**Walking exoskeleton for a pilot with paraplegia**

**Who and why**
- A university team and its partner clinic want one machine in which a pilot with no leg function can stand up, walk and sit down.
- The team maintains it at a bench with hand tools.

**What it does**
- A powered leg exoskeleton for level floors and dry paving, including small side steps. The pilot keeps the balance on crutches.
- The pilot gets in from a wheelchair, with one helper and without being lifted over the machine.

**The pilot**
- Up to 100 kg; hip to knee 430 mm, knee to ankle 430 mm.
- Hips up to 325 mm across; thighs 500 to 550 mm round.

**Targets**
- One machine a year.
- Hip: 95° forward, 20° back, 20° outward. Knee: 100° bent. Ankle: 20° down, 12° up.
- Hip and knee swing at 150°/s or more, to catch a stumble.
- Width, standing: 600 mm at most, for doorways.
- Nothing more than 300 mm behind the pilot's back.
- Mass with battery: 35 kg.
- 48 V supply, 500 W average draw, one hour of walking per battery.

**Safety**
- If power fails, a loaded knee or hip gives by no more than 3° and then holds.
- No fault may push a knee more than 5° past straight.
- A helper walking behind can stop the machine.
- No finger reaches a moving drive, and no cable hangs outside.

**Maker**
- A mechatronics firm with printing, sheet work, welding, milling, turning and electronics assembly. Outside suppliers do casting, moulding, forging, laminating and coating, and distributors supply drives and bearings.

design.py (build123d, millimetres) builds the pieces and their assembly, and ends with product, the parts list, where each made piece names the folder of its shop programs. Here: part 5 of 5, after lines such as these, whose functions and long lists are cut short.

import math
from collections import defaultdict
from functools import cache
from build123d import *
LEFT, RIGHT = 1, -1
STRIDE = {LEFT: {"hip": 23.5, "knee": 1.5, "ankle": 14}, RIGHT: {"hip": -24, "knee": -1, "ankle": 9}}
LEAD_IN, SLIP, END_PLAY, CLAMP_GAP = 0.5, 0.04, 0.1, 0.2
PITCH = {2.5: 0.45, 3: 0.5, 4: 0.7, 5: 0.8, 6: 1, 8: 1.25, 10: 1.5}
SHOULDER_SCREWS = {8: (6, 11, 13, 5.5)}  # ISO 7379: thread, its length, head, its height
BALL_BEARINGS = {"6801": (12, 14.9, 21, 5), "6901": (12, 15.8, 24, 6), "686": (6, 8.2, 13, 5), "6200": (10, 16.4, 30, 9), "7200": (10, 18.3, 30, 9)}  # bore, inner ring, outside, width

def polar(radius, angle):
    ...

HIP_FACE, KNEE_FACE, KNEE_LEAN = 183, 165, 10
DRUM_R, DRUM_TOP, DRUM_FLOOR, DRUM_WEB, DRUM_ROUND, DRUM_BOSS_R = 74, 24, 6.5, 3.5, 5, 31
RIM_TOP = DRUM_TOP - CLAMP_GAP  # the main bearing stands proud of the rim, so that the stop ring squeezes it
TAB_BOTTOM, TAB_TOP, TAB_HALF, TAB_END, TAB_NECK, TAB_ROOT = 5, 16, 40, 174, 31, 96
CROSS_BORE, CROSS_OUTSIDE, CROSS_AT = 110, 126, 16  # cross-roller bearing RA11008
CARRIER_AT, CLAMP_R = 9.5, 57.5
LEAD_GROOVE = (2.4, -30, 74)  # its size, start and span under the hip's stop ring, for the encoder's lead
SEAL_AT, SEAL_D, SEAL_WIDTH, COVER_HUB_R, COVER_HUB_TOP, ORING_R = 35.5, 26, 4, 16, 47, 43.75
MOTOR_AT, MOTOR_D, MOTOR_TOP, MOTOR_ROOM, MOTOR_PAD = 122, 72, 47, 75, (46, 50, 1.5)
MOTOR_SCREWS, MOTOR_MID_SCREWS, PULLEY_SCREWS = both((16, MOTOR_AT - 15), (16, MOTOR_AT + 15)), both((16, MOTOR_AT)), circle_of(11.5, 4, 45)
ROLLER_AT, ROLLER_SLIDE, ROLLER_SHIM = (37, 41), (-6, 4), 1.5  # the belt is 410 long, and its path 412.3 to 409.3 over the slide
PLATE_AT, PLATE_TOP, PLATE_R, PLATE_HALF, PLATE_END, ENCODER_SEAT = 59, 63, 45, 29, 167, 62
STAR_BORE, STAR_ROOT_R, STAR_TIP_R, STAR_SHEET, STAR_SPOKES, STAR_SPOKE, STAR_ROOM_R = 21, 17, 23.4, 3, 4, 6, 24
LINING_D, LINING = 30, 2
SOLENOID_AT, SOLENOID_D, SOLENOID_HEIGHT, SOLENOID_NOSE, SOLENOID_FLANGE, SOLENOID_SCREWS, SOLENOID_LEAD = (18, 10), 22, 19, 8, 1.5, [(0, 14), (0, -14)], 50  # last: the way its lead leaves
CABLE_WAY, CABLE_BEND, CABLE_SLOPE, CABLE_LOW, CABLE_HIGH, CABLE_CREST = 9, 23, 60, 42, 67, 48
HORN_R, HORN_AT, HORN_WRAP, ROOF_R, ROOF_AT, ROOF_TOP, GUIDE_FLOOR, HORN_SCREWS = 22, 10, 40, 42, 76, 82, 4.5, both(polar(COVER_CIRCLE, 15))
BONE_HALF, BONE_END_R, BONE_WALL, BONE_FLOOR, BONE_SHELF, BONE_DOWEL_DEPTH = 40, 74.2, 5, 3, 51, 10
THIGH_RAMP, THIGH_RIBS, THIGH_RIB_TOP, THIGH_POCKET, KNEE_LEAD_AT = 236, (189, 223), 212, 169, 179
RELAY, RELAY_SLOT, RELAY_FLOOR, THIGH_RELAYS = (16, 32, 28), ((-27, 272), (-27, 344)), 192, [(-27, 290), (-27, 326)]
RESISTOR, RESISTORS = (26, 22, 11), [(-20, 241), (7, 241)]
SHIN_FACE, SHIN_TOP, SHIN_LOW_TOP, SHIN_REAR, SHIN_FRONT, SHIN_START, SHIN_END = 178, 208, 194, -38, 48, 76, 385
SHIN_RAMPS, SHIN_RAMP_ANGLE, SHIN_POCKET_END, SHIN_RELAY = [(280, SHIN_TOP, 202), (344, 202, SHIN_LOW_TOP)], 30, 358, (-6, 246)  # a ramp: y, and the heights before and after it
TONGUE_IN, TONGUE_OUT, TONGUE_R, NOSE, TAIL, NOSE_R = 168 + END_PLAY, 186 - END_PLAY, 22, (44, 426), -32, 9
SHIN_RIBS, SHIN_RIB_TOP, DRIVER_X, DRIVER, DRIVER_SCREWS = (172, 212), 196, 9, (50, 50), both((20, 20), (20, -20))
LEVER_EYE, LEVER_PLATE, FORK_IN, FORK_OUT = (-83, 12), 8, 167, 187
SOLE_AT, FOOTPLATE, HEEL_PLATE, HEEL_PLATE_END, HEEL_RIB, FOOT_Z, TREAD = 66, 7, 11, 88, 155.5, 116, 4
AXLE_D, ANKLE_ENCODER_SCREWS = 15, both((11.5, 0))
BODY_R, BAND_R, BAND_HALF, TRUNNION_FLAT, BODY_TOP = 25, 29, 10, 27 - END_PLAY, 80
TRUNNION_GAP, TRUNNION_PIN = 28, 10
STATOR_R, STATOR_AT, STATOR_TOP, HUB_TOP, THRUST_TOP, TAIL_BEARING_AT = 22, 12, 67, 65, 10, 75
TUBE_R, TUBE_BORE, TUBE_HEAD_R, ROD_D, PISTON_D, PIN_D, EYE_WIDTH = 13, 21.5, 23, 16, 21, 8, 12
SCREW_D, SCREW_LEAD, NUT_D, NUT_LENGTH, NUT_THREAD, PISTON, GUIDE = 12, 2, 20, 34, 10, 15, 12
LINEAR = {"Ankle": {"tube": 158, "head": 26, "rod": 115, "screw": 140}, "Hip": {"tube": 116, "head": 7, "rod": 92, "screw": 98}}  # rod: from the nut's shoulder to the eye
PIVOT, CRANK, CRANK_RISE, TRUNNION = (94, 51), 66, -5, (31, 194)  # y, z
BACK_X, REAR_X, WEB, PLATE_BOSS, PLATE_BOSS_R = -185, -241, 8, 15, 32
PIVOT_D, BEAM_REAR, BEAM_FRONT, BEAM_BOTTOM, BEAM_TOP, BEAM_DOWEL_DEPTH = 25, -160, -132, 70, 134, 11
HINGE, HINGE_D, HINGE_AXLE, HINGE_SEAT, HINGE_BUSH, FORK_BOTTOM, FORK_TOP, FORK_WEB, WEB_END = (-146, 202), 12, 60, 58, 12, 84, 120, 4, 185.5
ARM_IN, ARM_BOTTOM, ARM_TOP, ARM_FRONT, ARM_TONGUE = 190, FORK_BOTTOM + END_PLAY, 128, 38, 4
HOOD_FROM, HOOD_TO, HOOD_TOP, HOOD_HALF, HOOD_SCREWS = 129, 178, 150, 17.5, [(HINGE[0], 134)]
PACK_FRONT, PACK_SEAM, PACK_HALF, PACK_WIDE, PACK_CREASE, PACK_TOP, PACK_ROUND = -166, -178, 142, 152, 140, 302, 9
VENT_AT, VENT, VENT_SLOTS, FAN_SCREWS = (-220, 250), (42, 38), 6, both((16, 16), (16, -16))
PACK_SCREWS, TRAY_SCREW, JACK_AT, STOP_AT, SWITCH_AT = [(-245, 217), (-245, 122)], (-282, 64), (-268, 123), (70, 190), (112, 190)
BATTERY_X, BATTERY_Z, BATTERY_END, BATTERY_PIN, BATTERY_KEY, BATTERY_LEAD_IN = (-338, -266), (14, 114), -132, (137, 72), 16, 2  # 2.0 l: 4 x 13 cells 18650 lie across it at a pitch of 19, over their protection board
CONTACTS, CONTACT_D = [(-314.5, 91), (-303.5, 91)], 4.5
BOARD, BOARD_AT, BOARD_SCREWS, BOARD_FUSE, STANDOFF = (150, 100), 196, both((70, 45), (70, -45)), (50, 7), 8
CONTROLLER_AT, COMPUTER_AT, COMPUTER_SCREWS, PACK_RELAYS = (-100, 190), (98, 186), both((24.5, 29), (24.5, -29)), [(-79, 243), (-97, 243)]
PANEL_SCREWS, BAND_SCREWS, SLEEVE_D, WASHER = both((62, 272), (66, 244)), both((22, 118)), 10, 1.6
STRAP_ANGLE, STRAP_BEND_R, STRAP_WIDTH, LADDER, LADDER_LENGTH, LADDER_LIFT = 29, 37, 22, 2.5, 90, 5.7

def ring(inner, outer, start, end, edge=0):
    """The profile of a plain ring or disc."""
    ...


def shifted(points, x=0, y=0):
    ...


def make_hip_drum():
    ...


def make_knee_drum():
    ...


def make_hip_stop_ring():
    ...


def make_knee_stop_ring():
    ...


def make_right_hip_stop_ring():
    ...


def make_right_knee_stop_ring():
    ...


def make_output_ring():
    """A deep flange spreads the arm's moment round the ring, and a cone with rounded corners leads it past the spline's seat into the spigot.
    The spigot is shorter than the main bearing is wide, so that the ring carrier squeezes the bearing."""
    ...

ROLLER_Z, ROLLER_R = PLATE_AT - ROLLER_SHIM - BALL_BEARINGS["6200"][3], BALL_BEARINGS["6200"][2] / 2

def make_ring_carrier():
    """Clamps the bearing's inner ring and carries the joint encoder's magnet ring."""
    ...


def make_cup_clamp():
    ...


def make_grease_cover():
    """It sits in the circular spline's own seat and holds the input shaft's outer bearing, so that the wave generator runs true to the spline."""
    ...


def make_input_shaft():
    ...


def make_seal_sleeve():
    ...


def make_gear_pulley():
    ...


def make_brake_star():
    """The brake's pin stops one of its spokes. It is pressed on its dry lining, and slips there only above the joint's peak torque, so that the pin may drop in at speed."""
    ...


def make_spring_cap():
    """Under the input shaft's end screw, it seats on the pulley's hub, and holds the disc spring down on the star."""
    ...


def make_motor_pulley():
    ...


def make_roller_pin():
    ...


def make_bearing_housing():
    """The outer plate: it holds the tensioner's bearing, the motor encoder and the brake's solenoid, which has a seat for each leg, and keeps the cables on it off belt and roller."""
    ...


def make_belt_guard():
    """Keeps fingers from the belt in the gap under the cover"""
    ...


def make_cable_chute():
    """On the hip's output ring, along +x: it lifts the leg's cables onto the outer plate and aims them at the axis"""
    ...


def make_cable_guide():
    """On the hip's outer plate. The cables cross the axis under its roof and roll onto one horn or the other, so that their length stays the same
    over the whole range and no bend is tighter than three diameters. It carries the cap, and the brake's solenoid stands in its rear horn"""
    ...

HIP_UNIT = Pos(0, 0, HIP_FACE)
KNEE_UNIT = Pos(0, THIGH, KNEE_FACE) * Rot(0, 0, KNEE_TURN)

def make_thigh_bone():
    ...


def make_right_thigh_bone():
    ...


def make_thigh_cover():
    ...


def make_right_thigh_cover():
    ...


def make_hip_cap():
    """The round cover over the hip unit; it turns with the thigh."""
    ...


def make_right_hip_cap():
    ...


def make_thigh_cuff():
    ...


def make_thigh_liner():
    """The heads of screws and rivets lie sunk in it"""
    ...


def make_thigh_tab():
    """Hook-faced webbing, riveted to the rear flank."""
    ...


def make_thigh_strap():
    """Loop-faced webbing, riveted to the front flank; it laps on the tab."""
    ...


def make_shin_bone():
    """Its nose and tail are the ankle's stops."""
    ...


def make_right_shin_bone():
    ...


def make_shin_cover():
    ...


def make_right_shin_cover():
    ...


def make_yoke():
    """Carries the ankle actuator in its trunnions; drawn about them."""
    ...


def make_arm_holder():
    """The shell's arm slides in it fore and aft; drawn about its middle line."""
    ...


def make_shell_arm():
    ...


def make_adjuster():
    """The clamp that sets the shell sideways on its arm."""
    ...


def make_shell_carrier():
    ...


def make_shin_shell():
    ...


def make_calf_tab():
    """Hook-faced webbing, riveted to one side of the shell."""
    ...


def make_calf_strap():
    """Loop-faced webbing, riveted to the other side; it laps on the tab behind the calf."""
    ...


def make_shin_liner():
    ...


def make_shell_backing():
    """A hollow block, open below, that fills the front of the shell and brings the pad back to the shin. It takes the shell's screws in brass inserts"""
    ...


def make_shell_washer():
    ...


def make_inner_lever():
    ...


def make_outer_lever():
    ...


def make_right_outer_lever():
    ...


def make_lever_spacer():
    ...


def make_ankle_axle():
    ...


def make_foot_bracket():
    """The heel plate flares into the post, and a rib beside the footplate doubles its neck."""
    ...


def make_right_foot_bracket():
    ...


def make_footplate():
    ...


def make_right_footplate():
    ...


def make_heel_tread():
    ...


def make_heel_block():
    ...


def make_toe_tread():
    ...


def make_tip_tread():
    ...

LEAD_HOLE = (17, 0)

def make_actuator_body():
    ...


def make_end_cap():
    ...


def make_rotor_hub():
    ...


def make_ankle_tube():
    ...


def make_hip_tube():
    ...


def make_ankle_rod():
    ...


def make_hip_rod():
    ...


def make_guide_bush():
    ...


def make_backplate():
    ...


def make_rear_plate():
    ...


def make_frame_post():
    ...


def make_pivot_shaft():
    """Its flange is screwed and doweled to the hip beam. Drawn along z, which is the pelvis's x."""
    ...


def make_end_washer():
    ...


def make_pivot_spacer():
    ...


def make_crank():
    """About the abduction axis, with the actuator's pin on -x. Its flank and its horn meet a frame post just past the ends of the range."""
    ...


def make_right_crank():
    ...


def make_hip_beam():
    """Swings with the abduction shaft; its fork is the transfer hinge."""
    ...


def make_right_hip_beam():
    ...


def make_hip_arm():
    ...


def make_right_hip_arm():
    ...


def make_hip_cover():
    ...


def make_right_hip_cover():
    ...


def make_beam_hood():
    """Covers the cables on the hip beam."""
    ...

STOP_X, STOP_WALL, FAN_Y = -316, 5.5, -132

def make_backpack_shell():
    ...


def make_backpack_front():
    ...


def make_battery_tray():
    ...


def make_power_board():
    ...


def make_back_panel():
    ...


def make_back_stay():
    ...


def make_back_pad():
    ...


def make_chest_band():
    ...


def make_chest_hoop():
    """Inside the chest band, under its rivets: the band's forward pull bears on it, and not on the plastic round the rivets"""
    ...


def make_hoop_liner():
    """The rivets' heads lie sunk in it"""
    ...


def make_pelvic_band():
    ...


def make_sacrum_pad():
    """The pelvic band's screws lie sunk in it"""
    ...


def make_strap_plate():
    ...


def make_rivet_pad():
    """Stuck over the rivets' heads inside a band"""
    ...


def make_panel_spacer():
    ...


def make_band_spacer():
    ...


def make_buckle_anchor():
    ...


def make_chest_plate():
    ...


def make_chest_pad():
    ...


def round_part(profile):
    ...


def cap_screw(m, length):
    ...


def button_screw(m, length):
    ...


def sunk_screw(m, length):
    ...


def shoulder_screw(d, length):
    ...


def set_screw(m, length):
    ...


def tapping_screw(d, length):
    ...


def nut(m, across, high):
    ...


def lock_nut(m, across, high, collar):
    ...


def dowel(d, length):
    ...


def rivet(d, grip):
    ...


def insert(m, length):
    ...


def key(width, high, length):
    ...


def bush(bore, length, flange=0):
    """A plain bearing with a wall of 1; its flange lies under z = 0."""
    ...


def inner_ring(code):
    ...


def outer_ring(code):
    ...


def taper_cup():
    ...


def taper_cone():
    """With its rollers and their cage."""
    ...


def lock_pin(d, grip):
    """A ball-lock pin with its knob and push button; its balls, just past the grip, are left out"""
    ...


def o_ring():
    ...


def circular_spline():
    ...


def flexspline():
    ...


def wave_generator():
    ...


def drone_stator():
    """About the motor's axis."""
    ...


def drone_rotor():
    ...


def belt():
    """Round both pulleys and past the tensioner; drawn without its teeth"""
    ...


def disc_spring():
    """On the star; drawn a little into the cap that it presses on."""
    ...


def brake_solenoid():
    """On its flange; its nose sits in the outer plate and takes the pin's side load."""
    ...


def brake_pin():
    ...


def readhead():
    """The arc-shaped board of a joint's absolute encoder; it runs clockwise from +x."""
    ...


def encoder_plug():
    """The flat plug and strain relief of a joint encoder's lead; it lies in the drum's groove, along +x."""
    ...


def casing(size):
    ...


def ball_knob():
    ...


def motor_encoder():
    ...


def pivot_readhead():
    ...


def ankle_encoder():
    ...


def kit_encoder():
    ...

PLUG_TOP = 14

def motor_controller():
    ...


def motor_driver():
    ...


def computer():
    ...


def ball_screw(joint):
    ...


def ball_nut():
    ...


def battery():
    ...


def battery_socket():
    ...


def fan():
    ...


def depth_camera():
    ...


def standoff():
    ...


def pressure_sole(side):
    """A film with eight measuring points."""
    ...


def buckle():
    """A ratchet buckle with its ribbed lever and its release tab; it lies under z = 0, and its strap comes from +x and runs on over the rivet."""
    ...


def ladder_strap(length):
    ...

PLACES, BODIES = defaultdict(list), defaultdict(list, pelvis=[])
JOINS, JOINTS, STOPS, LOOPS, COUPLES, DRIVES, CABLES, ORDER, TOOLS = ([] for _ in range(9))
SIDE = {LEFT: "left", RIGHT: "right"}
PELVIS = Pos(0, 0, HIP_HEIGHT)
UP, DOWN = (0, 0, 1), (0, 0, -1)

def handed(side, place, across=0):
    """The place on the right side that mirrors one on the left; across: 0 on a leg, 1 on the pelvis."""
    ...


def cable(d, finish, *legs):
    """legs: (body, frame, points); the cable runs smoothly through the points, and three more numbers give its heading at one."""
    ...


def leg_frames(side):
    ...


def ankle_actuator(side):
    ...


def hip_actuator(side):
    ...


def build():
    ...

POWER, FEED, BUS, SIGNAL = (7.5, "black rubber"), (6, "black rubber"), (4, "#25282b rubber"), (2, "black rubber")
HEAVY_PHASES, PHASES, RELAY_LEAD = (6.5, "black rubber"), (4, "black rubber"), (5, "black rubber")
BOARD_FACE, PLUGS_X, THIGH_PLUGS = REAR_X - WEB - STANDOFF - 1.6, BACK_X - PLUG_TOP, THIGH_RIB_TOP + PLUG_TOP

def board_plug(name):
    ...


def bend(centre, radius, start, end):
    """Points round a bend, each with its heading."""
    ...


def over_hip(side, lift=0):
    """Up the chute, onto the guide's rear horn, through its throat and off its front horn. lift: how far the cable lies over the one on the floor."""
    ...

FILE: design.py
def wire_leg(side):
    name = SIDE[side]
    _, thigh_at, shin_at, foot_at = leg_frames(side)
    on_pelvis = lambda body: lambda *points: (body, PELVIS, [(x, side * y, z) for x, y, z in points])
    on_leg = lambda link, frame: lambda *points: (f"{name} {link}", frame, [(side * x, y, z) for x, y, z in points])
    pelvis, beam, arm = map(on_pelvis, ("pelvis", f"{name} hip beam", f"{name} hip arm"))
    thigh, shin, foot = on_leg("thigh", thigh_at), on_leg("shin", shin_at), on_leg("foot", foot_at)
    hip_unit = lambda *points: (f"{name} thigh", thigh_at * HIP_UNIT, points)
    knee_unit = lambda *points: (f"{name} thigh", thigh_at * handed(side, KNEE_UNIT), points)
    ankle_unit = lambda *points: (f"{name} ankle actuator", ankle_actuator(side), points)

    # From the backpack over the hip beam and the arm, across the hip's axis, to the thigh's controller
    cable(*POWER, ("pelvis", PELVIS, [board_plug(f"{name} leg")]), pelvis((-287, 38, 154), (-307.5, 53, 143), (-304.5, 77, 130.5), (-272, 93, 127), (-245, 88, 127), (-215, 71, 125.5), (-186.5, 59.5, 123.5), (-167.5, 61.5, 129.5), (-154, 77, 145)),
          beam((-154, 100.5, 151.5), (-157, 123.5, 144), (-156, 138, 139), (-157, 166, 139.5), (-155.5, 184, 143)),
          arm((-146, 202, 148), (-128, 215, 144), (-108, 223, 120), (-86, 224.5, 88)), *over_hip(side),
          thigh((23, 46, 250), (32, 61, 250), (34, 76, 247.5), (33.5, 96, 246.5), (33.5, 166, 246), (33.5, 201, 245.5), (28.5, 223, 239), (24, 236, THIGH_PLUGS)))
    start = ((PLUGS_X, 84, 149), (-213.5, 80, 146.5), (-219.5, 67, 140), (-207, 53, 134.5)) if side == LEFT else ((PLUGS_X, 76, 160), (-213, 75, 156), (-219, 66, 145), (-206, 55, 135))
    cable(*BUS, pelvis(*start, (-186, 54, 135), (-164, 55, 136), (-145.5, 70, 156)),
          beam((-140, 94, 160), (-137, 116, 141), (-136.5, 132, 137.5), (-136.5, 168, 137.5), (-139.5, 184, 142.5)),
          arm((-136.5, 198, 146.5), (-122, 208, 143), (-102, 217, 129), (-81, 218, 90), (-55, 225.5, 68)), *over_hip(side, (POWER[0] + BUS[0] + 0.5) / 2),
          thigh((19, 47, 255.5), (22.5, 73, 249), (23.5, 96, 249), (25.5, 165, 248.5), (22, 200, 246), (16, 222, 238), (14, 236, THIGH_PLUGS)))

    # Motors, brake relays with their resistors, and encoders of hip and knee
    relay_top, resistor_top = RELAY_FLOOR + RELAY[2], HIP_FACE + TAB_TOP + BONE_FLOOR + RESISTOR[2]
    cable(*RELAY_LEAD, thigh((-20, 236, THIGH_PLUGS), (-22, 250.5, 232), (-24, 272, 230), (*THIGH_RELAYS[0], relay_top)))
    cable(*RELAY_LEAD, thigh((-28, 236, THIGH_PLUGS), (-29, 251, 237), (-30, 296, 236), (*THIGH_RELAYS[1], relay_top)))
    cable(*PHASES, thigh((-32, 286, relay_top), (-34.5, 266.5, 231), (-31.5, 253, 225.5), (-27, 247, resistor_top)))
    cable(*PHASES, thigh((-22, 316, relay_top), (-19, 298, 230), (-13, 274, 229), (-4, 256, 225), (3, 247, resistor_top)))
    cable(*HEAVY_PHASES, hip_unit((0, 162.5, TAB_TOP + 3.5), (0, 164, 29), (0, 171, 40)))
    cable(*HEAVY_PHASES, knee_unit((0, 162.5, TAB_TOP + 3.5), (0, 164, 32), (0, 172, 45)), thigh((29, 250, 217), (28, 241, 221)))
    cable(*SIGNAL, hip_unit((0, 141, 65.6), (0, 150, 66.5), (0, 168, 66.4), (0, 178, 56), (0, 177, THIGH_PLUGS - HIP_FACE)))
    cable(*SIGNAL, knee_unit((0, 141, 65.6), (0, 150, 66.5), (0, 166, 66.8)), thigh((18, 249, 234), (6, 238, THIGH_PLUGS)))
    in_groove = [(x, y, RIM_TOP - LEAD_GROOVE[0] / 2, dx, dy, 0) for x, y, dx, dy in bend((0, 0), DRUM_R - 1, LEAD_GROOVE[1] + 8, sum(LEAD_GROOVE[1:]) - 4)]
    cable(*SIGNAL, hip_unit((48, -47.5, 1.5), (56.5, -47, 1.5), (63.5, -46, 7.5), (68.5, -42.5, 20.5), *in_groove,
                            (52, 58, 24), (45, 63, 27), (42, 65, 35.5), (44, 69.5, 46.5), (39.5, 74.5, 53.5), (36.5, 86, 52.5), (36.5, 160, 52.5), (33, 173, 51), (28, 177, THIGH_PLUGS - HIP_FACE)))
    cable(*SIGNAL, knee_unit((47.5, 48, 1.5), (48, 56, 1.6), (47, 68, 5), (44, 82, 11), (42.5, 110, 11), (42, 140, 11), (33, 157, 10), (22, 175, 8), (9, 181, 7), (0, KNEE_LEAD_AT, 16), (0, KNEE_LEAD_AT, 38)), thigh((26, 247, 214), (20, 241, 221)))

    # Holding brakes, along the outer plates to the thigh's controller
    lead = [(-side * x, y, CABLE_HIGH) for x, y in (*shifted([polar(r, SOLENOID_LEAD) for r in (SOLENOID_D / 2, HORN_R)], *SOLENOID_AT), (35, 40))]
    cable(*SIGNAL, hip_unit(*lead), thigh((-27, 62, 248), (-21, 88, 247.5), (-21, 150, 247.5), (-21, 167, 247), (-21, 176, 239), (-21, 177, THIGH_PLUGS)))
    cable(*SIGNAL, knee_unit(*lead, *[(side * x, y, PLATE_TOP + 1.5) for x, y in ((-22, 62), (12, 94), (19, 116), (19, 164))]), thigh((4, 248, 232), (0, 238, THIGH_PLUGS)))

    # Across the knee's axis, where their length stays the same, to the shin's driver
    cable(*FEED, thigh((-12, 176, THIGH_PLUGS), (-12, 190, 236), (-10, 215, 240), (-8, 270, 238), (-5, 340, 236), (-0.5, 402, 236)),
          shin((6, 26.5, 236), (10.5, 46, 233), (11, 58, 223), (5, 68.5, 212.5), (-1, 84.5, 207.5), (-3, 108, 209), (-3, 140, 207.5), (0, 168, 205)))
    cable(*BUS, thigh((-5, 176, THIGH_PLUGS), (-5, 190, 237), (-4, 215, 243), (-2, 270, 244), (0, 340, 244), (1, 402, 244)),
          shin((7, 26, 244), (13, 49, 239), (15.5, 64, 224), (8, 74, 212.5), (3.5, 91.5, 207.5), (4, 110, 206.5), (4, 140, 207), (9, 168, 205)))

    # Ankle motor, its brake relay and encoder, the ankle's encoder and the sole
    cable(*RELAY_LEAD, shin((-2, 212, SHIN_RIB_TOP + PLUG_TOP), (-3, 222, 215), (-4.5, 233, 215.5), (*SHIN_RELAY, SHIN_FACE + BONE_FLOOR + RELAY[2])))
    cable(*PHASES, ankle_unit((*LEAD_HOLE, STATOR_TOP), (*LEAD_HOLE, BODY_TOP + 3), (17, 0, 95.5)), shin((-67, 114.5, 181.5), (-64.5, 109.5, 194), (-61, 116.5, 205.5), (-57.5, 132, 211), (-56, 148, 212), (-48, 170, 212), (-33, 178, 212), (-15, 184, 206)))
    cable(*SIGNAL, ankle_unit((0, 0, BODY_TOP + 19), (0, 0, 108)), shin((-71.5, 104, 192), (-62, 118, 209.5), (-55, 148, 216), (-47, 170, 216), (-33, 182, 215.5), (-15, 194, 207)))
    cable(*SIGNAL, foot((*polar(14.5, -55), 198), (12, -18, 198.5)), shin((26, 398, 198), (27, 384, 197.5), (26, 360, 197), (20, 260, 200), (14, 216, 205)))
    cable(*SIGNAL, foot((50, SOLE_AT - 0.8, 150), (51, 56, 154), (60, 44, 158), (76, 30, 159), (80, 12, 158)), shin((66, NOSE[1] - 8, 155), (50, NOSE[1] - 2, 155), (*NOSE, TONGUE_IN), (*NOSE, TONGUE_OUT), (42, 419, 196), (35, 398, 198), (33, 384, 197.5), (32, 360, 197), (26, 260, 200), (20, 216, 205)))

    # Abduction motor and its two encoders; the left ones cross to the controller on the right
    hip_unit = lambda *points: (f"{name} abduction actuator", hip_actuator(side), [(x, side * y, *more) for x, y, *more in points])
    lead = hip_unit((*LEAD_HOLE, STATOR_TOP), (*LEAD_HOLE, BODY_TOP + 4, *UP))
    if side == RIGHT:
        cable(*PHASES, lead, pelvis((-215, 53, 290.5), (-221, 60.5, 295.5), (-230.5, 73, 290.5), (-234.5, 76, 268), (-226, 75, 243), (-213, 74.5, 224), (PLUGS_X, 76, 220)))
        cable(*SIGNAL, hip_unit((13.4, 13.4, 92), (18, 18, 91)), pelvis((-237, 62, 272), (-230, 82, 240), (-212, 88, 224), (PLUGS_X, 88, 220)))
        cable(*SIGNAL, pelvis((REAR_X + 3, PIVOT[0], 97), (-237, 96, 108), (-232, 108, 130), (-216, 122, 155), (PLUGS_X, 126, 160)))
    else:
        cable(*PHASES, lead, pelvis((-216.5, 51.5, 290), (-223, 53, 295), (-241.5, 52, 296.5), (-256, 34, 294), (-262, 0, 293), (-253, -46, 294), (-234, -65.5, 290.5), (-222.5, -70.5, 272), (-228, -85, 243.5), (-216, -100.5, 226), (PLUGS_X, -102, 220)))
        cable(*SIGNAL, hip_unit((13.4, 13.4, 92), (18, 18, 95)), pelvis((-246, 50, 290.5), (-266, 0, 288), (-256, -50, 290), (-238.5, -69.5, 290), (-231.5, -72, 270), (-228, -96, 240), (-212, -112, 224), (PLUGS_X, -114, 220)))
        cable(*SIGNAL, pelvis((REAR_X + 3, PIVOT[0], 97), (-237, 92, 108), (-237, 72, 120), (-237, 30, 133), (-237, -40, 135), (-234, -90, 140), (-216, -112, 156), (PLUGS_X, -116, 160)))
        cable(3.5, BUS[1], arm((ARM_FRONT, 220, 123), (26, 220, 127), (-28, 219, 127), (-52, 214, 129), (-80, 206, 141), (-112, 206, 150), (-134, 204, 151.5)), beam((-141, 192, 150), (-137, 178, 144.5), (-136.5, 168, 143.5), (-136.5, 130, 143.5), (-137, 118, 147), (-140, 96, 166)),
              pelvis((-147, 70, 162), (-165, 62, 138), (-186, 60, 135), (-204, 64, 131), (-219.5, 80, 134), (-214, 93.5, 144.5), (PLUGS_X, 96, 149)))


def wire():
    for side in SIDE:
        wire_leg(side)
    pack = lambda *points: ("pelvis", PELVIS, points)
    x, y, z = board_plug("battery")
    for (contact, height), k, finish in zip(CONTACTS, (-3.6, 3.6), ("black rubber", "red rubber")):
        cable(4.5, finish, pack((contact, BATTERY_END - 8, height + CONTACT_D / 2), (contact, BATTERY_END - 8, 101), (contact, BATTERY_END - 8, 112), (k - 306, -136, 130), (k - 301, -123, 153), (k - 297, -96, 182 - k), (-284, -70, 184 - k), (x, y, z - k)))
    cable(*FEED, pack(board_plug("hips"), (-275, -13, 157.5), (-297, -32, 162), (-299, -72, 162), (-280, -98, 160), (-250, -102, 160), (PLUGS_X, -102, 160)))
    for (y, z), plug in zip(PACK_RELAYS, (-82.5, -92.5)):
        cable(*RELAY_LEAD, pack((PLUGS_X, plug, 217), (-211.5, plug, 222), (-218, plug, 230), (-219.5, plug, 240.5), (BACK_X - RELAY[2], y, z + 12)))

    # The leads of stop button, on/off switch and fan lie in loops, so that they are plugged in with the shell still off
    cable(4, POWER[1], pack((STOP_X + 26, *STOP_AT), (-281, 64.5, 199), (-282, 48, 214.5), (-296, 10, 224), (-300, -30.5, 225), (-300, -49, 204.5), (-300, -30.5, 184.5), (-299, 14, 184), (-290, 48, 182), (-276, 63, 187), board_plug("stop")))
    cable(3, POWER[1], pack((STOP_X + 22, *SWITCH_AT), (-285, 113, 198), (-285, 118, 226), (-284, 114, 262), (-283, 94, 275), (-283, 72, 264), (-276, 57, 245), board_plug("switch")))
    for k, finish in ((1, "red rubber"), (-1, "black rubber")):
        cable(1.5, finish, ("pelvis", PELVIS * Pos(k, 0, k), [(VENT_AT[0] - 20, FAN_Y + 6, VENT_AT[1]), (-256, -122, 252), (-276, -100, 262), (-284, -50, 270), (-284, 8, 268), (-284, 22, 255), (-284, 8, 243), (-283, -36, 239), (-274, -51, 238), board_plug("fan")]))
    cable(3, POWER[1], pack(board_plug("computer"), (-271, 67, 220), (-281, 82, 212), (-269, 99, 203), (-245, 102, 201), (-220, 102, 215), (PLUGS_X, 100, 223)))
    cable(*BUS, pack((PLUGS_X, 108, 149), (-214, 105, 148), (-229, 86, 144), (-232, 40, 141), (-232, -40, 141), (-229, -70, 147), (-214, -86, 158), (PLUGS_X, -88, 160)))
    cable(3, POWER[1], pack((JACK_AT[0], 13 - PACK_WIDE, JACK_AT[1]), (-268, -110, 122), (-266, 0, 120), (-263, 78, 120), (-248, 100, 120), (-226, 113, 126), (-212, 119, 145), (PLUGS_X, 120, 149)))


# ---------------------------------------------------------------- the list of pieces

BLUE, BRIGHT, BLACK = "#1d4571 paint", "aluminium", "#1e1e1c plastic"
MADE = {
    ("aluminium 7075-T6", BRIGHT): [
        "Hip drum", "Knee drum", "Hip stop ring", "Knee stop ring", "Right hip stop ring", "Right knee stop ring", "Output ring", "Ring carrier", "Grease cover", "Gear pulley", "Motor pulley", "Bearing housing",
        "Thigh bone", "Right thigh bone", "Shin bone", "Right shin bone", "Yoke", "Arm holder", "Shell arm", "Adjuster", "Shell carrier", "Shell washer",
        "Inner lever", "Outer lever", "Right outer lever", "Lever spacer", "Foot bracket", "Right foot bracket", "Actuator body", "Rotor hub", "Ankle tube", "Hip tube",
        "Backplate", "Rear plate", "Frame post", "Crank", "Right crank", "Hip beam", "Right hip beam", "Hip arm", "Right hip arm"],
    ("aluminium 7075-T6", "#123f5c anodised aluminium"): ["Ankle rod", "Hip rod"],
    ("aluminium 7075-T6", "black anodised aluminium"): ["End cap", "Panel spacer", "Band spacer", "Back stay", "Strap plate", "Footplate", "Right footplate", "Chest hoop"],
    ("aluminium 6061-T6", "black anodised aluminium"): ["Thigh cuff"],
    ("aluminium 7075-T6", "#2a2a27 anodised aluminium"): ["Chest plate"],
    ("alloy steel 42CrMo4", "steel"): ["Input shaft", "Seal sleeve", "Cup clamp", "Roller pin", "Pivot spacer", "End washer", "Spring cap"],
    ("wear steel 450 HB", "blackened steel"): ["Brake star"],
    ("alloy steel 42CrMo4", "zinc steel"): ["Pivot shaft"],
    ("stainless steel 303", "stainless steel"): ["Ankle axle"],
    ("stainless steel 304", "stainless steel"): ["Buckle anchor"],
    ("acetal (POM)", BLACK): ["Guide bush"],
    ("PA12", BLUE): ["Thigh cover", "Right thigh cover", "Hip cap", "Right hip cap", "Shin cover", "Right shin cover", "Hip cover", "Right hip cover", "Beam hood", "Backpack shell", "Backpack front"],
    ("PA12", BLACK): ["Battery tray", "Shell backing", "Belt guard", "Cable chute", "Cable guide"],
    ("PP", BLACK): ["Shin shell"],
    ("ABS", BLACK): ["Back panel", "Chest band", "Pelvic band"],
    ("fabric", "black fabric"): ["Thigh strap", "Thigh tab", "Calf strap", "Calf tab"],
    ("foam", "black foam"): ["Thigh liner", "Shin liner", "Back pad", "Sacrum pad", "Rivet pad", "Chest pad", "Hoop liner"],
    ("rubber", "black rubber"): ["Heel tread", "Heel block", "Toe tread", "Tip tread"],
    ("FR4", "green"): ["Power board"],
}


def thread(male, m, start, end, pitch=None):
    return {"male": male, "d": m, "pitch": pitch or PITCH[m], "from": list(start), "to": list(end)}


def unit(name, material, finish, grams, *threads):
    return {"bought": name, "material": material, "finish": finish, "grams": grams, **({"threads": list(threads)} if threads else {})}


def shoulder_unit(d, length, grams):
    m, long, *_ = SHOULDER_SCREWS[d]
    return unit(f"shoulder screw ISO 7379 {d}x{length} M{m}, 12.9", "steel", "zinc steel", grams, thread(True, m, (0, 0, -length), (0, 0, -length - long)))


GEAR, CROSS = "strain wave reducer, component set size 32, short cup, 100:1", "cross-roller bearing RA11008 sealed, 110x126x8"
DRONE = "brushless drone motor 72 x 31, 48 V 1300 W, 3.6 N m, 3500 rpm, with thermistor"
FRAMELESS = "frameless brushless motor 44 x 55, 48 V 220 W, 0.42 N m, 1.1 N m peak, 5000 rpm, with thermistor"
BALL_SCREW = {joint: f"ball screw {SCREW_D}x{SCREW_LEAD}, {size['screw'] + BODY_TOP} long with machined end, nut with six loaded turns, Ca 5.1 kN, C0a 9.4 kN" for joint, size in LINEAR.items()}
BUSH = "steel-backed PTFE plain bush"
RATCHET, THRUST, TAPER = "ratchet buckle on a metal base, with 22 mm ladder strap, 1.5 kN", "angular-contact ball bearing 7200 B, 10x30x9, for pairing, C 7.0 kN, C0 3.35 kN", "taper roller bearing 32005 X, 25x47x15"
SOLENOID = "locking solenoid 22 x 19, locked by its spring without current, hardened pin 5, stroke 3.5, 600 N side load, 48 V DC 1 W holding after 0.25 A for 0.5 s"
SAFE = "EtherCAT, separate logic supply, safe torque off, a brake output and a feedback input on each channel"
BOUGHT = {
    "Flexspline": unit(GEAR, "steel", "steel", 55), "Circular spline": unit(GEAR, "steel", "steel", 200), "Wave generator": unit(GEAR, "steel", "steel", 130),
    "Cross roller outer ring": unit(CROSS, "steel", "steel", 75), "Cross roller inner ring": unit(CROSS, "steel", "steel", 75),
    "Drone motor stator": unit(DRONE, "steel", "copper", 290, *(thread(False, 4, (x, y - MOTOR_AT, TAB_TOP), (x, y - MOTOR_AT, TAB_TOP + 9)) for x, y in MOTOR_SCREWS + MOTOR_MID_SCREWS)),
    "Drone motor rotor": unit(DRONE, "aluminium", "black paint", 170, *(thread(False, 3, (*p, MOTOR_TOP), (*p, MOTOR_TOP - 7)) for p in PULLEY_SCREWS)),
    "Belt": unit("toothed belt HTD 410-5M-9", "rubber", "black rubber", 14),
    "Shaft seal": unit("shaft seal 16x26x4 NBR", "rubber NBR", "black rubber", 3), "O-ring": {"bought": "ORING 86x1.5", "material": "rubber NBR"},
    "Joint encoder": unit("absolute encoder readhead 5 V, 19 bit", "FR4", "#14301c plastic", 8), "Encoder ring": unit("magnetic encoder ring 82x106x2", "steel", "blackened steel", 35),
    "Motor encoder": unit("incremental magnetic encoder board 5 V", "FR4", "green plastic", 4), "Encoder magnet": {"bought": "MAGNET 6x2.5"},
    "Roller bearing": {"bought": "BEARING 6200"}, "Roller shim": unit("support washer DIN 988 10x16x1.5", "steel", "steel", 1.4), "Encoder plug": unit("flat encoder plug with strain relief, keyed", "PA6", "black plastic", 1.5),
    **{f"{part} ring {code}": {"bought": f"BEARING {code}"} for part in ("Inner", "Outer") for code in ("6801", "6901", "686")},
    "Taper cup": unit(TAPER, "steel", "steel", 38), "Taper cone": unit(TAPER, "steel", "steel", 72),
    "Inner ring 7200": unit(THRUST, "steel", "steel", 10), "Outer ring 7200": unit(THRUST, "steel", "steel", 20),
    "Frameless stator": unit(FRAMELESS, "steel", "copper", 310), "Frameless rotor": unit(FRAMELESS, "steel", "steel", 70),
    **{f"{joint} ball screw": unit(BALL_SCREW[joint], "steel", "steel", round(0.8 * size["screw"] + 32), thread(True, 8, (0, 0, TAIL_BEARING_AT), (0, 0, HUB_TOP - 3))) for joint, size in LINEAR.items()},
    **{f"{joint} ball nut": unit(BALL_SCREW[joint], "steel", "steel", 48, thread(True, 18, (0, 0, 0), (0, 0, -8), 1)) for joint in LINEAR},
    "Lock nut M8": {"bought": "ISO7040 M8"}, "Lock nut M6": {"bought": "ISO7040 M6"}, "Washer M6": {"bought": "ISO7089 M6"},
    "Screw encoder": unit("incremental magnetic kit encoder 38 mm 5 V", "PA6", "black plastic", 20),
    "Eye bush": unit(f"{BUSH} 8x10x12", "steel", "steel", 2), "Trunnion bush": unit(f"flanged {BUSH} 8x10x7.5", "steel", "steel", 2),
    "Ankle bush": unit(f"flanged {BUSH} 15x17x9", "steel", "steel", 5), "Hinge bush": unit(f"{BUSH} 12x14x12", "steel", "steel", 3.5),
    "Trunnion pin": shoulder_unit(PIN_D, TRUNNION_PIN, 11), "Crank pin": shoulder_unit(PIN_D, 30, 19), "Lever pin": shoulder_unit(PIN_D, 35, 21), "Hinge axle": unit("hardened and ground pin 12x60 f7", "steel", "steel", 53),
    "Lock pin": unit("quick-release ball-lock pin 10x80", "stainless steel", "stainless steel", 67), "Battery pin": unit("quick-release ball-lock pin 6x10", "stainless steel", "stainless steel", 11),
    "Set screw M4x12": {"bought": "ISO4026 M4x12"}, "Set screw M4x8": {"bought": "ISO4026 M4x8"}, "Set screw M3x4": {"bought": "ISO4026 M3x4"}, "Tapping screw": {"bought": "TAPPING 2.9x16"}, "Insert M4": {"bought": "INSERT M4x5"}, "Insert M3": {"bought": "INSERT M3x6"},
    "Large washer": unit("large washer ISO 7093 M6, 6.4x18x1.6", "stainless steel", "stainless steel", 3), "Cable sleeve": unit("rubber grommet 4x6x13", "rubber", "black rubber", 0.3),
    "Pressure sole": unit("pressure sensor sole, left, 8 cells 5 V", "PET", "#17171a plastic", 20), "Right pressure sole": unit("pressure sensor sole, right, 8 cells 5 V", "PET", "#17171a plastic", 20),
    "Ankle encoder": unit("absolute magnetic encoder 29 mm 5 V", "aluminium", "grey paint", 8),
    "Pivot encoder": unit("absolute encoder readhead 5 V, small", "FR4", "green plastic", 3), "Pivot encoder ring": unit("magnetic encoder ring 33x64x5", "aluminium", "blackened steel", 35),
    "Motor controller": unit(f"brushless motor controller, two channels 48 V 40 A, {SAFE}, outlet fused at 15 A", "FR4", "green plastic", 130),
    "Motor driver": unit(f"brushless motor controller, one channel 48 V 15 A, {SAFE}, 8 analogue inputs", "FR4", "green plastic", 45),
    "Brake relay": unit("power relay 48 V DC 0.9 W, two break contacts 40 A, 100 A making, and a linked signal contact", "PBT", "black plastic", 34),
    "Brake solenoid": unit(SOLENOID, "steel", "zinc steel", 40), "Brake pin": unit(SOLENOID, "steel", "steel", 5.5),
    "Brake lining": unit("dry friction lining 21x30x2 for a slip hub of 3 N m", "phenolic laminate", "#4a4036 plastic", 1.4),
    "Disc spring": unit("disc spring DIN 2093 C 31.5x16.3x0.8, 1.85 mm free, 650 N at 1.2 mm", "spring steel", "blackened steel", 3.6) | {"flexible": True},
    "Brake resistor": unit("wire-wound braking resistor 3 x 0.22 ohm in a star, aluminium-clad, 500 J pulse", "aluminium", "aluminium", 18),
    "Computer": unit("single-board computer 5 V 10 W with heat sink", "FR4", "green plastic", 110), "Depth camera": unit("stereo depth camera 42x42x23, USB 5 V", "aluminium", "aluminium", 60),
    "Battery": unit("lithium-ion battery 13S4P 48 V 12 Ah 60 A, with protection board and thermistor", "ABS", BLACK, 2900), "Battery socket": unit("battery socket 90 A, keyed", "PA6", "black plastic", 15),
    "Battery contact": unit("gold-plated bullet contact 4.5 mm, 90 A", "brass", "brass", 3),
    "Fan": unit("fan 40x10, 5 V 0.8 W", "PBT", "black plastic", 15),

    "Stop button": unit("emergency stop button 16 mm, latching, two contacts normally closed, 60 V 1 A", "PA6", "red plastic", 20, thread(True, 16, (0, 0, 0), (0, 0, -14), 1)),
    "Stop button nut": unit("panel nut M16x1", "brass", "nickel", 3, thread(False, 16, (0, 0, 0), (0, 0, 3), 1)),
    "Power switch": unit("push-button switch 12 mm, latching, 60 V 1 A", "stainless steel", "stainless steel", 8, thread(True, 12, (0, 0, 0), (0, 0, -12), 1)),
    "Switch nut": unit("panel nut M12x1", "brass", "nickel", 1.2, thread(False, 12, (0, 0, 0), (0, 0, 2.5), 1)),
    "Crutch socket": unit("panel socket M8, four poles, 5 V and data", "PA6", "black plastic", 4, thread(True, 8, (0, 0, 0), (0, 0, -8), 1)), "Socket nut": {"bought": "ISO4035 M8x1"},
    "Standoff": unit("hexagon standoff M3x8, male and female", "brass", "brass", 2, thread(True, 3, (0, 0, 0), (0, 0, -6)), thread(False, 3, (0, 0, STANDOFF), (0, 0, STANDOFF - 6.5))),
    "Buckle": unit(RATCHET, "PA6", "#26262a plastic", 30), "Ladder strap": unit(RATCHET, "PA6", "#3a3a3a plastic", 7),
    "Ball knob": unit("ball knob DIN 319 E 25 M6", "bakelite", "black plastic", 11, thread(False, 6, (0, 0, 0), (0, 0, 9))),
}
STANDARDS = {"Screw": "ISO4762", "Button screw": "ISO7380", "Sunk screw": "ISO10642", "Rivet": "RIVET"}


def entry(piece):
    kind, _, size = piece.rpartition(" ")
    for (material, finish), names in MADE.items():
        if piece in names:
            return {"folder": piece.lower().replace(" ", "_"), "material": material, "finish": finish}
    if piece in BOUGHT:
        return BOUGHT[piece]
    if kind == "Key":
        return unit(f"parallel key DIN 6885 A {size}", "steel C45", "steel", round(math.prod(map(float, size.split("x"))) * 0.0072, 1))
    if kind == "Dowel":
        d, length = map(int, size.split("x"))
        return unit(f"hardened dowel pin ISO 8734 {size} m6", "steel", "steel", round(d * d * length * 0.0061, 1))
    dark = kind == "Rivet" or kind == "Screw" and not size.startswith("M3")
    return {"bought": f"{STANDARDS[kind]} {size}", "finish": "blackened steel" if dark else "stainless steel"}


def copies(piece, shape):
    return [place * shape for place in PLACES[piece]]


def gait(**angles):
    return {f"{SIDE[side]} {joint}": angle - STRIDE[side].get(joint, 0) for joint, pair in angles.items() for side, angle in zip(SIDE, pair)}


if __name__ == "__main__":
    build()
    wire()
    assembly = Compound(children=[
        *copies("Backplate", make_backplate()),  # Backplate
        *copies("Frame post", make_frame_post()),  # Frame post
        *copies("Panel spacer", make_panel_spacer()),  # Panel spacer
        *copies("Band spacer", make_band_spacer()),  # Band spacer
        *copies("Backpack front", make_backpack_front()),  # Backpack front
        *copies("Pivot shaft", make_pivot_shaft()),  # Pivot shaft
        *copies("Hip beam", make_hip_beam()),  # Hip beam
        *copies("Pivot spacer", make_pivot_spacer()),  # Pivot spacer
        *copies("Actuator body", make_actuator_body()),  # Actuator body
        *copies("Rotor hub", make_rotor_hub()),  # Rotor hub
        *copies("End cap", make_end_cap()),  # End cap
        *copies("Hip tube", make_hip_tube()),  # Hip tube
        *copies("Hip rod", make_hip_rod()),  # Hip rod
        *copies("Guide bush", make_guide_bush()),  # Guide bush
        *copies("Crank", make_crank()),  # Crank
        *copies("Right hip beam", make_right_hip_beam()),  # Right hip beam
        *copies("Right crank", make_right_crank()),  # Right crank
        *copies("Rear plate", make_rear_plate()),  # Rear plate
        *copies("End washer", make_end_washer()),  # End washer
        *copies("Thigh bone", make_thigh_bone()),  # Thigh bone
        *copies("Hip drum", make_hip_drum()),  # Hip drum
        *copies("Ring carrier", make_ring_carrier()),  # Ring carrier
        *copies("Hip stop ring", make_hip_stop_ring()),  # Hip stop ring
        *copies("Output ring", make_output_ring()),  # Output ring
        *copies("Cup clamp", make_cup_clamp()),  # Cup clamp
        *copies("Input shaft", make_input_shaft()),  # Input shaft
        *copies("Seal sleeve", make_seal_sleeve()),  # Seal sleeve
        *copies("Grease cover", make_grease_cover()),  # Grease cover
        *copies("Gear pulley", make_gear_pulley()),  # Gear pulley
        *copies("Brake star", make_brake_star()),  # Brake star
        *copies("Spring cap", make_spring_cap()),  # Spring cap
        *copies("Motor pulley", make_motor_pulley()),  # Motor pulley
        *copies("Bearing housing", make_bearing_housing()),  # Bearing housing
        *copies("Belt guard", make_belt_guard()),  # Belt guard
        *copies("Cable chute", make_cable_chute()),  # Cable chute
        *copies("Cable guide", make_cable_guide()),  # Cable guide
        *copies("Roller pin", make_roller_pin()),  # Roller pin
        *copies("Knee drum", make_knee_drum()),  # Knee drum
        *copies("Knee stop ring", make_knee_stop_ring()),  # Knee stop ring
        *copies("Shin bone", make_shin_bone()),  # Shin bone
        *copies("Yoke", make_yoke()),  # Yoke
        *copies("Ankle axle", make_ankle_axle()),  # Ankle axle
        *copies("Inner lever", make_inner_lever()),  # Inner lever
        *copies("Foot bracket", make_foot_bracket()),  # Foot bracket
        *copies("Footplate", make_footplate()),  # Footplate
        *copies("Heel tread", make_heel_tread()),  # Heel tread
        *copies("Toe tread", make_toe_tread()),  # Toe tread
        *copies("Tip tread", make_tip_tread()),  # Tip tread
        *copies("Heel block", make_heel_block()),  # Heel block
        *copies("Lever spacer", make_lever_spacer()),  # Lever spacer
        *copies("Outer lever", make_outer_lever()),  # Outer lever
        *copies("Ankle tube", make_ankle_tube()),  # Ankle tube
        *copies("Ankle rod", make_ankle_rod()),  # Ankle rod
        *copies("Shell backing", make_shell_backing()),  # Shell backing
        *copies("Shin liner", make_shin_liner()),  # Shin liner
        *copies("Shin shell", make_shin_shell()),  # Shin shell
        *copies("Shell washer", make_shell_washer()),  # Shell washer
        *copies("Shell carrier", make_shell_carrier()),  # Shell carrier
        *copies("Calf tab", make_calf_tab()),  # Calf tab
        *copies("Calf strap", make_calf_strap()),  # Calf strap
        *copies("Shell arm", make_shell_arm()),  # Shell arm
        *copies("Adjuster", make_adjuster()),  # Adjuster
        *copies("Arm holder", make_arm_holder()),  # Arm holder
        *copies("Thigh cuff", make_thigh_cuff()),  # Thigh cuff
        *copies("Thigh liner", make_thigh_liner()),  # Thigh liner
        *copies("Thigh tab", make_thigh_tab()),  # Thigh tab
        *copies("Thigh strap", make_thigh_strap()),  # Thigh strap
        *copies("Shin cover", make_shin_cover()),  # Shin cover
        *copies("Thigh cover", make_thigh_cover()),  # Thigh cover
        *copies("Hip arm", make_hip_arm()),  # Hip arm
        *copies("Beam hood", make_beam_hood()),  # Beam hood
        *copies("Hip cover", make_hip_cover()),  # Hip cover
        *copies("Hip cap", make_hip_cap()),  # Hip cap
        *copies("Right thigh bone", make_right_thigh_bone()),  # Right thigh bone
        *copies("Right hip stop ring", make_right_hip_stop_ring()),  # Right hip stop ring
        *copies("Right knee stop ring", make_right_knee_stop_ring()),  # Right knee stop ring
        *copies("Right shin bone", make_right_shin_bone()),  # Right shin bone
        *copies("Right foot bracket", make_right_foot_bracket()),  # Right foot bracket
        *copies("Right footplate", make_right_footplate()),  # Right footplate
        *copies("Right outer lever", make_right_outer_lever()),  # Right outer lever
        *copies("Right shin cover", make_right_shin_cover()),  # Right shin cover
        *copies("Right thigh cover", make_right_thigh_cover()),  # Right thigh cover
        *copies("Right hip arm", make_right_hip_arm()),  # Right hip arm
        *copies("Right hip cover", make_right_hip_cover()),  # Right hip cover
        *copies("Right hip cap", make_right_hip_cap()),  # Right hip cap
        *copies("Back panel", make_back_panel()),  # Back panel
        *copies("Chest band", make_chest_band()),  # Chest band
        *copies("Chest hoop", make_chest_hoop()),  # Chest hoop
        *copies("Hoop liner", make_hoop_liner()),  # Hoop liner
        *copies("Back stay", make_back_stay()),  # Back stay
        *copies("Pelvic band", make_pelvic_band()),  # Pelvic band
        *copies("Back pad", make_back_pad()),  # Back pad
        *copies("Sacrum pad", make_sacrum_pad()),  # Sacrum pad
        *copies("Strap plate", make_strap_plate()),  # Strap plate
        *copies("Rivet pad", make_rivet_pad()),  # Rivet pad
        *copies("Chest plate", make_chest_plate()),  # Chest plate
        *copies("Buckle anchor", make_buckle_anchor()),  # Buckle anchor
        *copies("Chest pad", make_chest_pad()),  # Chest pad
        *copies("Power board", make_power_board()),  # Power board
        *copies("Battery tray", make_battery_tray()),  # Battery tray
        *copies("Backpack shell", make_backpack_shell()),  # Backpack shell
        *copies("Taper cup", taper_cup()),  # Taper cup
        *copies("Taper cone", taper_cone()),  # Taper cone
        *copies("Trunnion bush", bush(PIN_D, 6.5, 15)),  # Trunnion bush
        *copies("Motor controller", motor_controller()),  # Motor controller
        *copies("Computer", computer()),  # Computer
        *copies("Brake relay", casing(RELAY)),  # Brake relay
        *copies("Brake resistor", casing(RESISTOR)),  # Brake resistor
        *copies("Frameless stator", round_part(ring(11.75, STATOR_R - SLIP / 2, STATOR_AT, STATOR_TOP))),  # Frameless stator
        *copies("Hip ball screw", ball_screw("Hip")),  # Hip ball screw
        *copies("Outer ring 7200", outer_ring("7200")),  # Outer ring 7200
        *copies("Inner ring 7200", inner_ring("7200")),  # Inner ring 7200
        *copies("Frameless rotor", round_part(ring(8 + SLIP / 2, 11.25, STATOR_AT + 2, HUB_TOP))),  # Frameless rotor
        *copies("Lock nut M8", lock_nut(8, 13, 6.8, 2.4)),  # Lock nut M8
        *copies("Outer ring 686", outer_ring("686")),  # Outer ring 686
        *copies("Inner ring 686", inner_ring("686")),  # Inner ring 686
        *copies("Cable sleeve", round_part([(2, -13), (3, -13), (3, 0), (4, 0), (4, 1.5), (2, 1.5)])),  # Cable sleeve
        *copies("Encoder magnet", round_part(ring(0, 3, 0, 2.5, 0.15))),  # Encoder magnet
        *copies("Screw encoder", kit_encoder()),  # Screw encoder
        *copies("Hip ball nut", ball_nut()),  # Hip ball nut
        *copies("Set screw M3x4", set_screw(3, 4)),  # Set screw M3x4
        *copies("Eye bush", bush(PIN_D, EYE_WIDTH)),  # Eye bush
        *copies("Crank pin", shoulder_screw(PIN_D, 30)),  # Crank pin
        *copies("Washer M6", round_part(ring(3.2, 6, 0, WASHER))),  # Washer M6
        *copies("Lock nut M6", lock_nut(6, 10, 5.2, 1.8)),  # Lock nut M6
        *copies("Pivot encoder ring", round_part(ring(16.5, 32, 0, 5))),  # Pivot encoder ring
        *copies("Trunnion pin", shoulder_screw(PIN_D, TRUNNION_PIN)),  # Trunnion pin
        *copies("Pivot encoder", pivot_readhead()),  # Pivot encoder
        *copies("Outer ring 6801", outer_ring("6801")),  # Outer ring 6801
        *copies("Inner ring 6801", inner_ring("6801")),  # Inner ring 6801
        *copies("Outer ring 6901", outer_ring("6901")),  # Outer ring 6901
        *copies("Inner ring 6901", inner_ring("6901")),  # Inner ring 6901
        *copies("Brake lining", round_part(ring(STAR_BORE / 2, LINING_D / 2, 0, LINING))),  # Brake lining
        *copies("Disc spring", disc_spring()),  # Disc spring
        *copies("Brake solenoid", brake_solenoid()),  # Brake solenoid
        *copies("Brake pin", brake_pin()),  # Brake pin
        *copies("Joint encoder", readhead()),  # Joint encoder
        *copies("Encoder plug", encoder_plug()),  # Encoder plug
        *copies("Encoder ring", round_part(ring(41, 53, CARRIER_AT - 2, CARRIER_AT))),  # Encoder ring
        *copies("Cross roller outer ring", round_part(ring(59.7, CROSS_OUTSIDE / 2, CROSS_AT, DRUM_TOP))),  # Cross roller outer ring
        *copies("Cross roller inner ring", round_part(ring(CROSS_BORE / 2, 59.6, CROSS_AT, DRUM_TOP, LEAD_IN))),  # Cross roller inner ring
        *copies("Flexspline", flexspline()),  # Flexspline
        *copies("Circular spline", circular_spline()),  # Circular spline
        *copies("Wave generator", wave_generator()),  # Wave generator
        *copies("Shaft seal", round_part(ring(8, SEAL_D / 2, SEAL_AT, SEAL_AT + SEAL_WIDTH))),  # Shaft seal
        *copies("O-ring", o_ring()),  # O-ring
        *copies("Drone motor stator", drone_stator()),  # Drone motor stator
        *copies("Drone motor rotor", drone_rotor()),  # Drone motor rotor
        *copies("Belt", belt()),  # Belt
        *copies("Motor encoder", motor_encoder()),  # Motor encoder
        *copies("Roller bearing", round_part(ring(5, ROLLER_R, 0, BALL_BEARINGS["6200"][3], 0.5))),  # Roller bearing
        *copies("Roller shim", round_part(ring(5.05, 8, 0, ROLLER_SHIM))),  # Roller shim
        *copies("Motor driver", motor_driver()),  # Motor driver
        *copies("Set screw M4x12", set_screw(4, 12)),  # Set screw M4x12
        *copies("Ankle bush", bush(AXLE_D, LEVER_PLATE, 23)),  # Ankle bush
        *copies("Pressure sole", pressure_sole(LEFT)),  # Pressure sole
        *copies("Ankle encoder", ankle_encoder()),  # Ankle encoder
        *copies("Ankle ball screw", ball_screw("Ankle")),  # Ankle ball screw
        *copies("Ankle ball nut", ball_nut()),  # Ankle ball nut
        *copies("Lever pin", shoulder_screw(PIN_D, 35)),  # Lever pin
        *copies("Insert M4", insert(4, 5)),  # Insert M4
        *copies("Hinge bush", bush(HINGE_D, HINGE_BUSH)),  # Hinge bush
        *copies("Depth camera", depth_camera()),  # Depth camera
        *copies("Hinge axle", round_part(ring(0, (HINGE_D - SLIP) / 2, 0, HINGE_AXLE, LEAD_IN))),  # Hinge axle
        *copies("Set screw M4x8", set_screw(4, 8)),  # Set screw M4x8
        *copies("Lock pin", lock_pin(10, HOOD_TOP - BEAM_BOTTOM)),  # Lock pin
        *copies("Right pressure sole", pressure_sole(RIGHT)),  # Right pressure sole
        *copies("Large washer", round_part(ring(3.2, 9, 0, WASHER))),  # Large washer
        *copies("Ball knob", ball_knob()),  # Ball knob
        *copies("Ladder strap", ladder_strap(LADDER_LENGTH)),  # Ladder strap
        *copies("Buckle", buckle()),  # Buckle
        *copies("Standoff", standoff()),  # Standoff
        *copies("Battery socket", battery_socket()),  # Battery socket
        *copies("Battery contact", round_part(ring(0, CONTACT_D / 2, 0, 25, 0.3))),  # Battery contact
        *copies("Insert M3", insert(3, 6)),  # Insert M3
        *copies("Fan", fan()),  # Fan
        *copies("Tapping screw", tapping_screw(2.9, 16)),  # Tapping screw
        *copies("Stop button", round_part([(0, -26), (7.5, -26), (7.5, -14), (8, -14), (8, 0), (11, 0), (11, 8), (15, 10), (15, 18, 3), (0, 20)])),  # Stop button
        *copies("Stop button nut", nut(16, 19, 3)),  # Stop button nut
        *copies("Power switch", round_part([(0, -22), (5, -22), (5, -12), (6, -12), (6, 0), (7, 0), (7, 1.5, 0.5), (4.5, 1.5), (4.5, 3, 0.5), (0, 3)])),  # Power switch
        *copies("Switch nut", nut(12, 14, 2.5)),  # Switch nut
        *copies("Crutch socket", round_part([(0, -13), (3.25, -13), (3.25, -8), (4, -8), (4, 0), (5, 0), (5, 2), (2.8, 2), (2.8, -7), (0, -7)])),  # Crutch socket
        *copies("Socket nut", nut(8, 13, 4)),  # Socket nut
        *copies("Battery", battery()),  # Battery
        *copies("Battery pin", lock_pin(6, 10)),  # Battery pin
        *copies("Button screw M2.5x5", button_screw(2.5, 5)),  # Button screw M2.5x5
        *copies("Button screw M2.5x8", button_screw(2.5, 8)),  # Button screw M2.5x8
        *copies("Button screw M3x10", button_screw(3, 10)),  # Button screw M3x10
        *copies("Button screw M3x16", button_screw(3, 16)),  # Button screw M3x16
        *copies("Button screw M3x5", button_screw(3, 5)),  # Button screw M3x5
        *copies("Button screw M3x6", button_screw(3, 6)),  # Button screw M3x6
        *copies("Button screw M3x8", button_screw(3, 8)),  # Button screw M3x8
        *copies("Button screw M5x12", button_screw(5, 12)),  # Button screw M5x12
        *copies("Button screw M5x16", button_screw(5, 16)),  # Button screw M5x16
        *copies("Button screw M6x16", button_screw(6, 16)),  # Button screw M6x16
        *copies("Screw M2.5x10", cap_screw(2.5, 10)),  # Screw M2.5x10
        *copies("Screw M3x10", cap_screw(3, 10)),  # Screw M3x10
        *copies("Screw M3x12", cap_screw(3, 12)),  # Screw M3x12
        *copies("Screw M3x20", cap_screw(3, 20)),  # Screw M3x20
        *copies("Screw M3x25", cap_screw(3, 25)),  # Screw M3x25
        *copies("Screw M3x6", cap_screw(3, 6)),  # Screw M3x6
        *copies("Screw M4x12", cap_screw(4, 12)),  # Screw M4x12
        *copies("Screw M4x14", cap_screw(4, 14)),  # Screw M4x14
        *copies("Screw M4x16", cap_screw(4, 16)),  # Screw M4x16
        *copies("Screw M4x25", cap_screw(4, 25)),  # Screw M4x25
        *copies("Screw M4x35", cap_screw(4, 35)),  # Screw M4x35
        *copies("Screw M5x20", cap_screw(5, 20)),  # Screw M5x20
        *copies("Screw M6x16", cap_screw(6, 16)),  # Screw M6x16
        *copies("Screw M6x20", cap_screw(6, 20)),  # Screw M6x20
        *copies("Screw M6x25", cap_screw(6, 25)),  # Screw M6x25
        *copies("Dowel 4x10", dowel(4, 10)),  # Dowel 4x10
        *copies("Dowel 4x12", dowel(4, 12)),  # Dowel 4x12
        *copies("Dowel 6x16", dowel(6, 16)),  # Dowel 6x16
        *copies("Dowel 6x36", dowel(6, 36)),  # Dowel 6x36
        *copies("Key 2x2x14", key(2, 2, 14)),  # Key 2x2x14
        *copies("Key 4x4x8", key(4, 4, 8)),  # Key 4x4x8
        *copies("Key 8x7x36", key(8, 7, 36)),  # Key 8x7x36
        *copies("Rivet 4x5", rivet(4, 5)),  # Rivet 4x5
        *copies("Rivet 4x6", rivet(4, 6)),  # Rivet 4x6
        *copies("Rivet 4x7", rivet(4, 7)),  # Rivet 4x7
        *copies("Rivet 4x18", rivet(4, 18)),  # Rivet 4x18
        *copies("Rivet 5x5", rivet(5, 5)),  # Rivet 5x5
        *copies("Rivet 5x7.5", rivet(5, 7.5)),  # Rivet 5x7.5
        *copies("Sunk screw M3x8", sunk_screw(3, 8)),  # Sunk screw M3x8
        *copies("Sunk screw M4x10", sunk_screw(4, 10)),  # Sunk screw M4x10
        *copies("Sunk screw M4x12", sunk_screw(4, 12)),  # Sunk screw M4x12
        *copies("Sunk screw M4x14", sunk_screw(4, 14)),  # Sunk screw M4x14
        *copies("Sunk screw M5x12", sunk_screw(5, 12)),  # Sunk screw M5x12
        *copies("Sunk screw M5x16", sunk_screw(5, 16)),  # Sunk screw M5x16
        *copies("Sunk screw M5x35", sunk_screw(5, 35)),  # Sunk screw M5x35
        *copies("Sunk screw M6x12", sunk_screw(6, 12)),  # Sunk screw M6x12
        *copies("Sunk screw M6x20", sunk_screw(6, 20)),  # Sunk screw M6x20
        *copies("Sunk screw M6x35", sunk_screw(6, 35)),  # Sunk screw M6x35
        *copies("Sunk screw M8x20", sunk_screw(8, 20)),  # Sunk screw M8x20
    ])

    product = {
        "name": "Powered leg exoskeleton",
        "yearly": 1,
        "pieces": {piece: entry(piece) for piece in PLACES},
        "bodies": dict(BODIES),
        "joins": JOINS,  # screws in metal, and the ball nuts' noses, also get medium threadlocker, which no join names
        "joints": JOINTS,
        "stops": STOPS,
        "loops": LOOPS,
        "couples": COUPLES,
        "drives": DRIVES,
        "tools": TOOLS,
        # Rail 48 V: battery (13S, 60 A) > two contacts, red and black leads of 6 mm2 > power board: 40 A fuse > MOSFET switch, which ramps up in 70 ms > a fuse and an XT60 plug for each branch. All cores are silicone-covered.
        #   left and right leg, 30 A fuse, 7.5 mm cable with 2 x 2.5 mm2: the thigh's two-channel controller (hip and knee motor, 23 A peak, 6.5 mm cables with 3 x 2.5 mm2; their motor and joint encoders, 2 mm leads),
        #     and from its outlet, fused at 15 A, by a 6 mm cable with 2 x 1.5 mm2, the shin's driver (ankle motor, 12 A peak, 4 mm cable with 3 x 0.75 mm2; its encoder, the ankle's encoder and the pressure sole, 2 mm leads).
        #   hips, 15 A fuse, 6 mm cable with 2 x 1.5 mm2: the backpack's two-channel controller (both abduction motors, 4 mm; their screw and pivot encoders, 2 mm leads).
        # Rail 48 V logic, 0.9 A: 2 A time-lag fuse > a MOSFET that the on/off switch (3 mm lead) turns on, and that ramps up in 30 ms with 0.6 A. Switched off, the robot draws nothing.
        #   Three cores of 0.25 mm2 in each branch's cable carry this rail, its return and the hold line to all five controllers, which make 5 V for their encoders from it.
        # Rail 5 V, 3 A: step-down converter on the logic rail: computer (3 mm cable), which feeds the depth camera (3.5 mm) and the crutch socket (3 mm); fan (two 1.5 mm leads).
        # EtherCAT, 4 mm: computer > left thigh > left shin; computer > hips > right thigh > right shin. The computer keeps each leg's draw under 30 A, and the sum under 40 A.
        # Hold line, 0.3 A, and 0.55 A while a brake lifts: logic rail > stop button > a latch on the power board. It is dead after switching on and after every stop, also once the button is released, until the pilot resets from the crutch and the computer sets the latch.
        #   It frees each controller's safe torque off, feeds its brake outputs, and lets the MOSFET switch close; the stop button's second contact (4 mm lead) opens that switch directly. The computer reads both channels.
        # Each motor has a brake relay, whose break contacts close its windings, on its own channel's brake output (5 mm leads: 3 x 1 mm2, the coil's pair and the signal contact's).
        #   A channel first closes the windings with its own bridge, then pulls its relay, sees the signal contact follow, and takes up the torque. It drops the relay on a trip, without drive voltage (a blown fuse), without bus, and while it boots.
        #   It tries the contacts with a small current at every start, and doesn't start on a welded or burnt one.
        #   Hip and knee brake through 0.22 ohm a phase (4 mm leads): 33 A at a stride's 64 degrees a second, 89 A at top speed. The linear units' own windings keep theirs under 51 A.
        # Each hip and knee also has a spring-applied holding brake, whose solenoid (2 mm lead) is on the same brake output as its relay. When the output drops, the closed windings slow the joint, then the pin locks it.
        #   The channels lift their pins one after the other: each takes up the load, turns the star off the pin, and proves that it is free. At every start each first tries its brake with the motor.
        "cables": CABLES,
        "order": ORDER,
        "balances": True,  # it walks, but its pilot keeps the balance, on crutches
        "show": [
            {"move": gait(hip=(4, 22), knee=(4, 68), ankle=(2, -8), abduction=(-5, 10)), "seconds": 1},
            {"move": gait(hip=(-24, 23.5), knee=(0, 1.5), ankle=(-14, 14), abduction=(0, 0)), "seconds": 1},
            {"move": gait(hip=(22, 4), knee=(68, 4), ankle=(-8, 2), abduction=(10, -5)), "seconds": 1},
            {"move": gait(hip=(80, 0), knee=(95, 2), ankle=(10, 0), abduction=(18, -6)), "seconds": 1.5},
            {"move": gait(**{joint: (STRIDE[LEFT].get(joint, 0), STRIDE[RIGHT].get(joint, 0)) for joint in ("hip", "knee", "ankle", "abduction")}), "seconds": 1.5},
        ],
        "spec": {"grams": 35000, "volts": 48, "watts": 500, "run_hours": 1},
    }
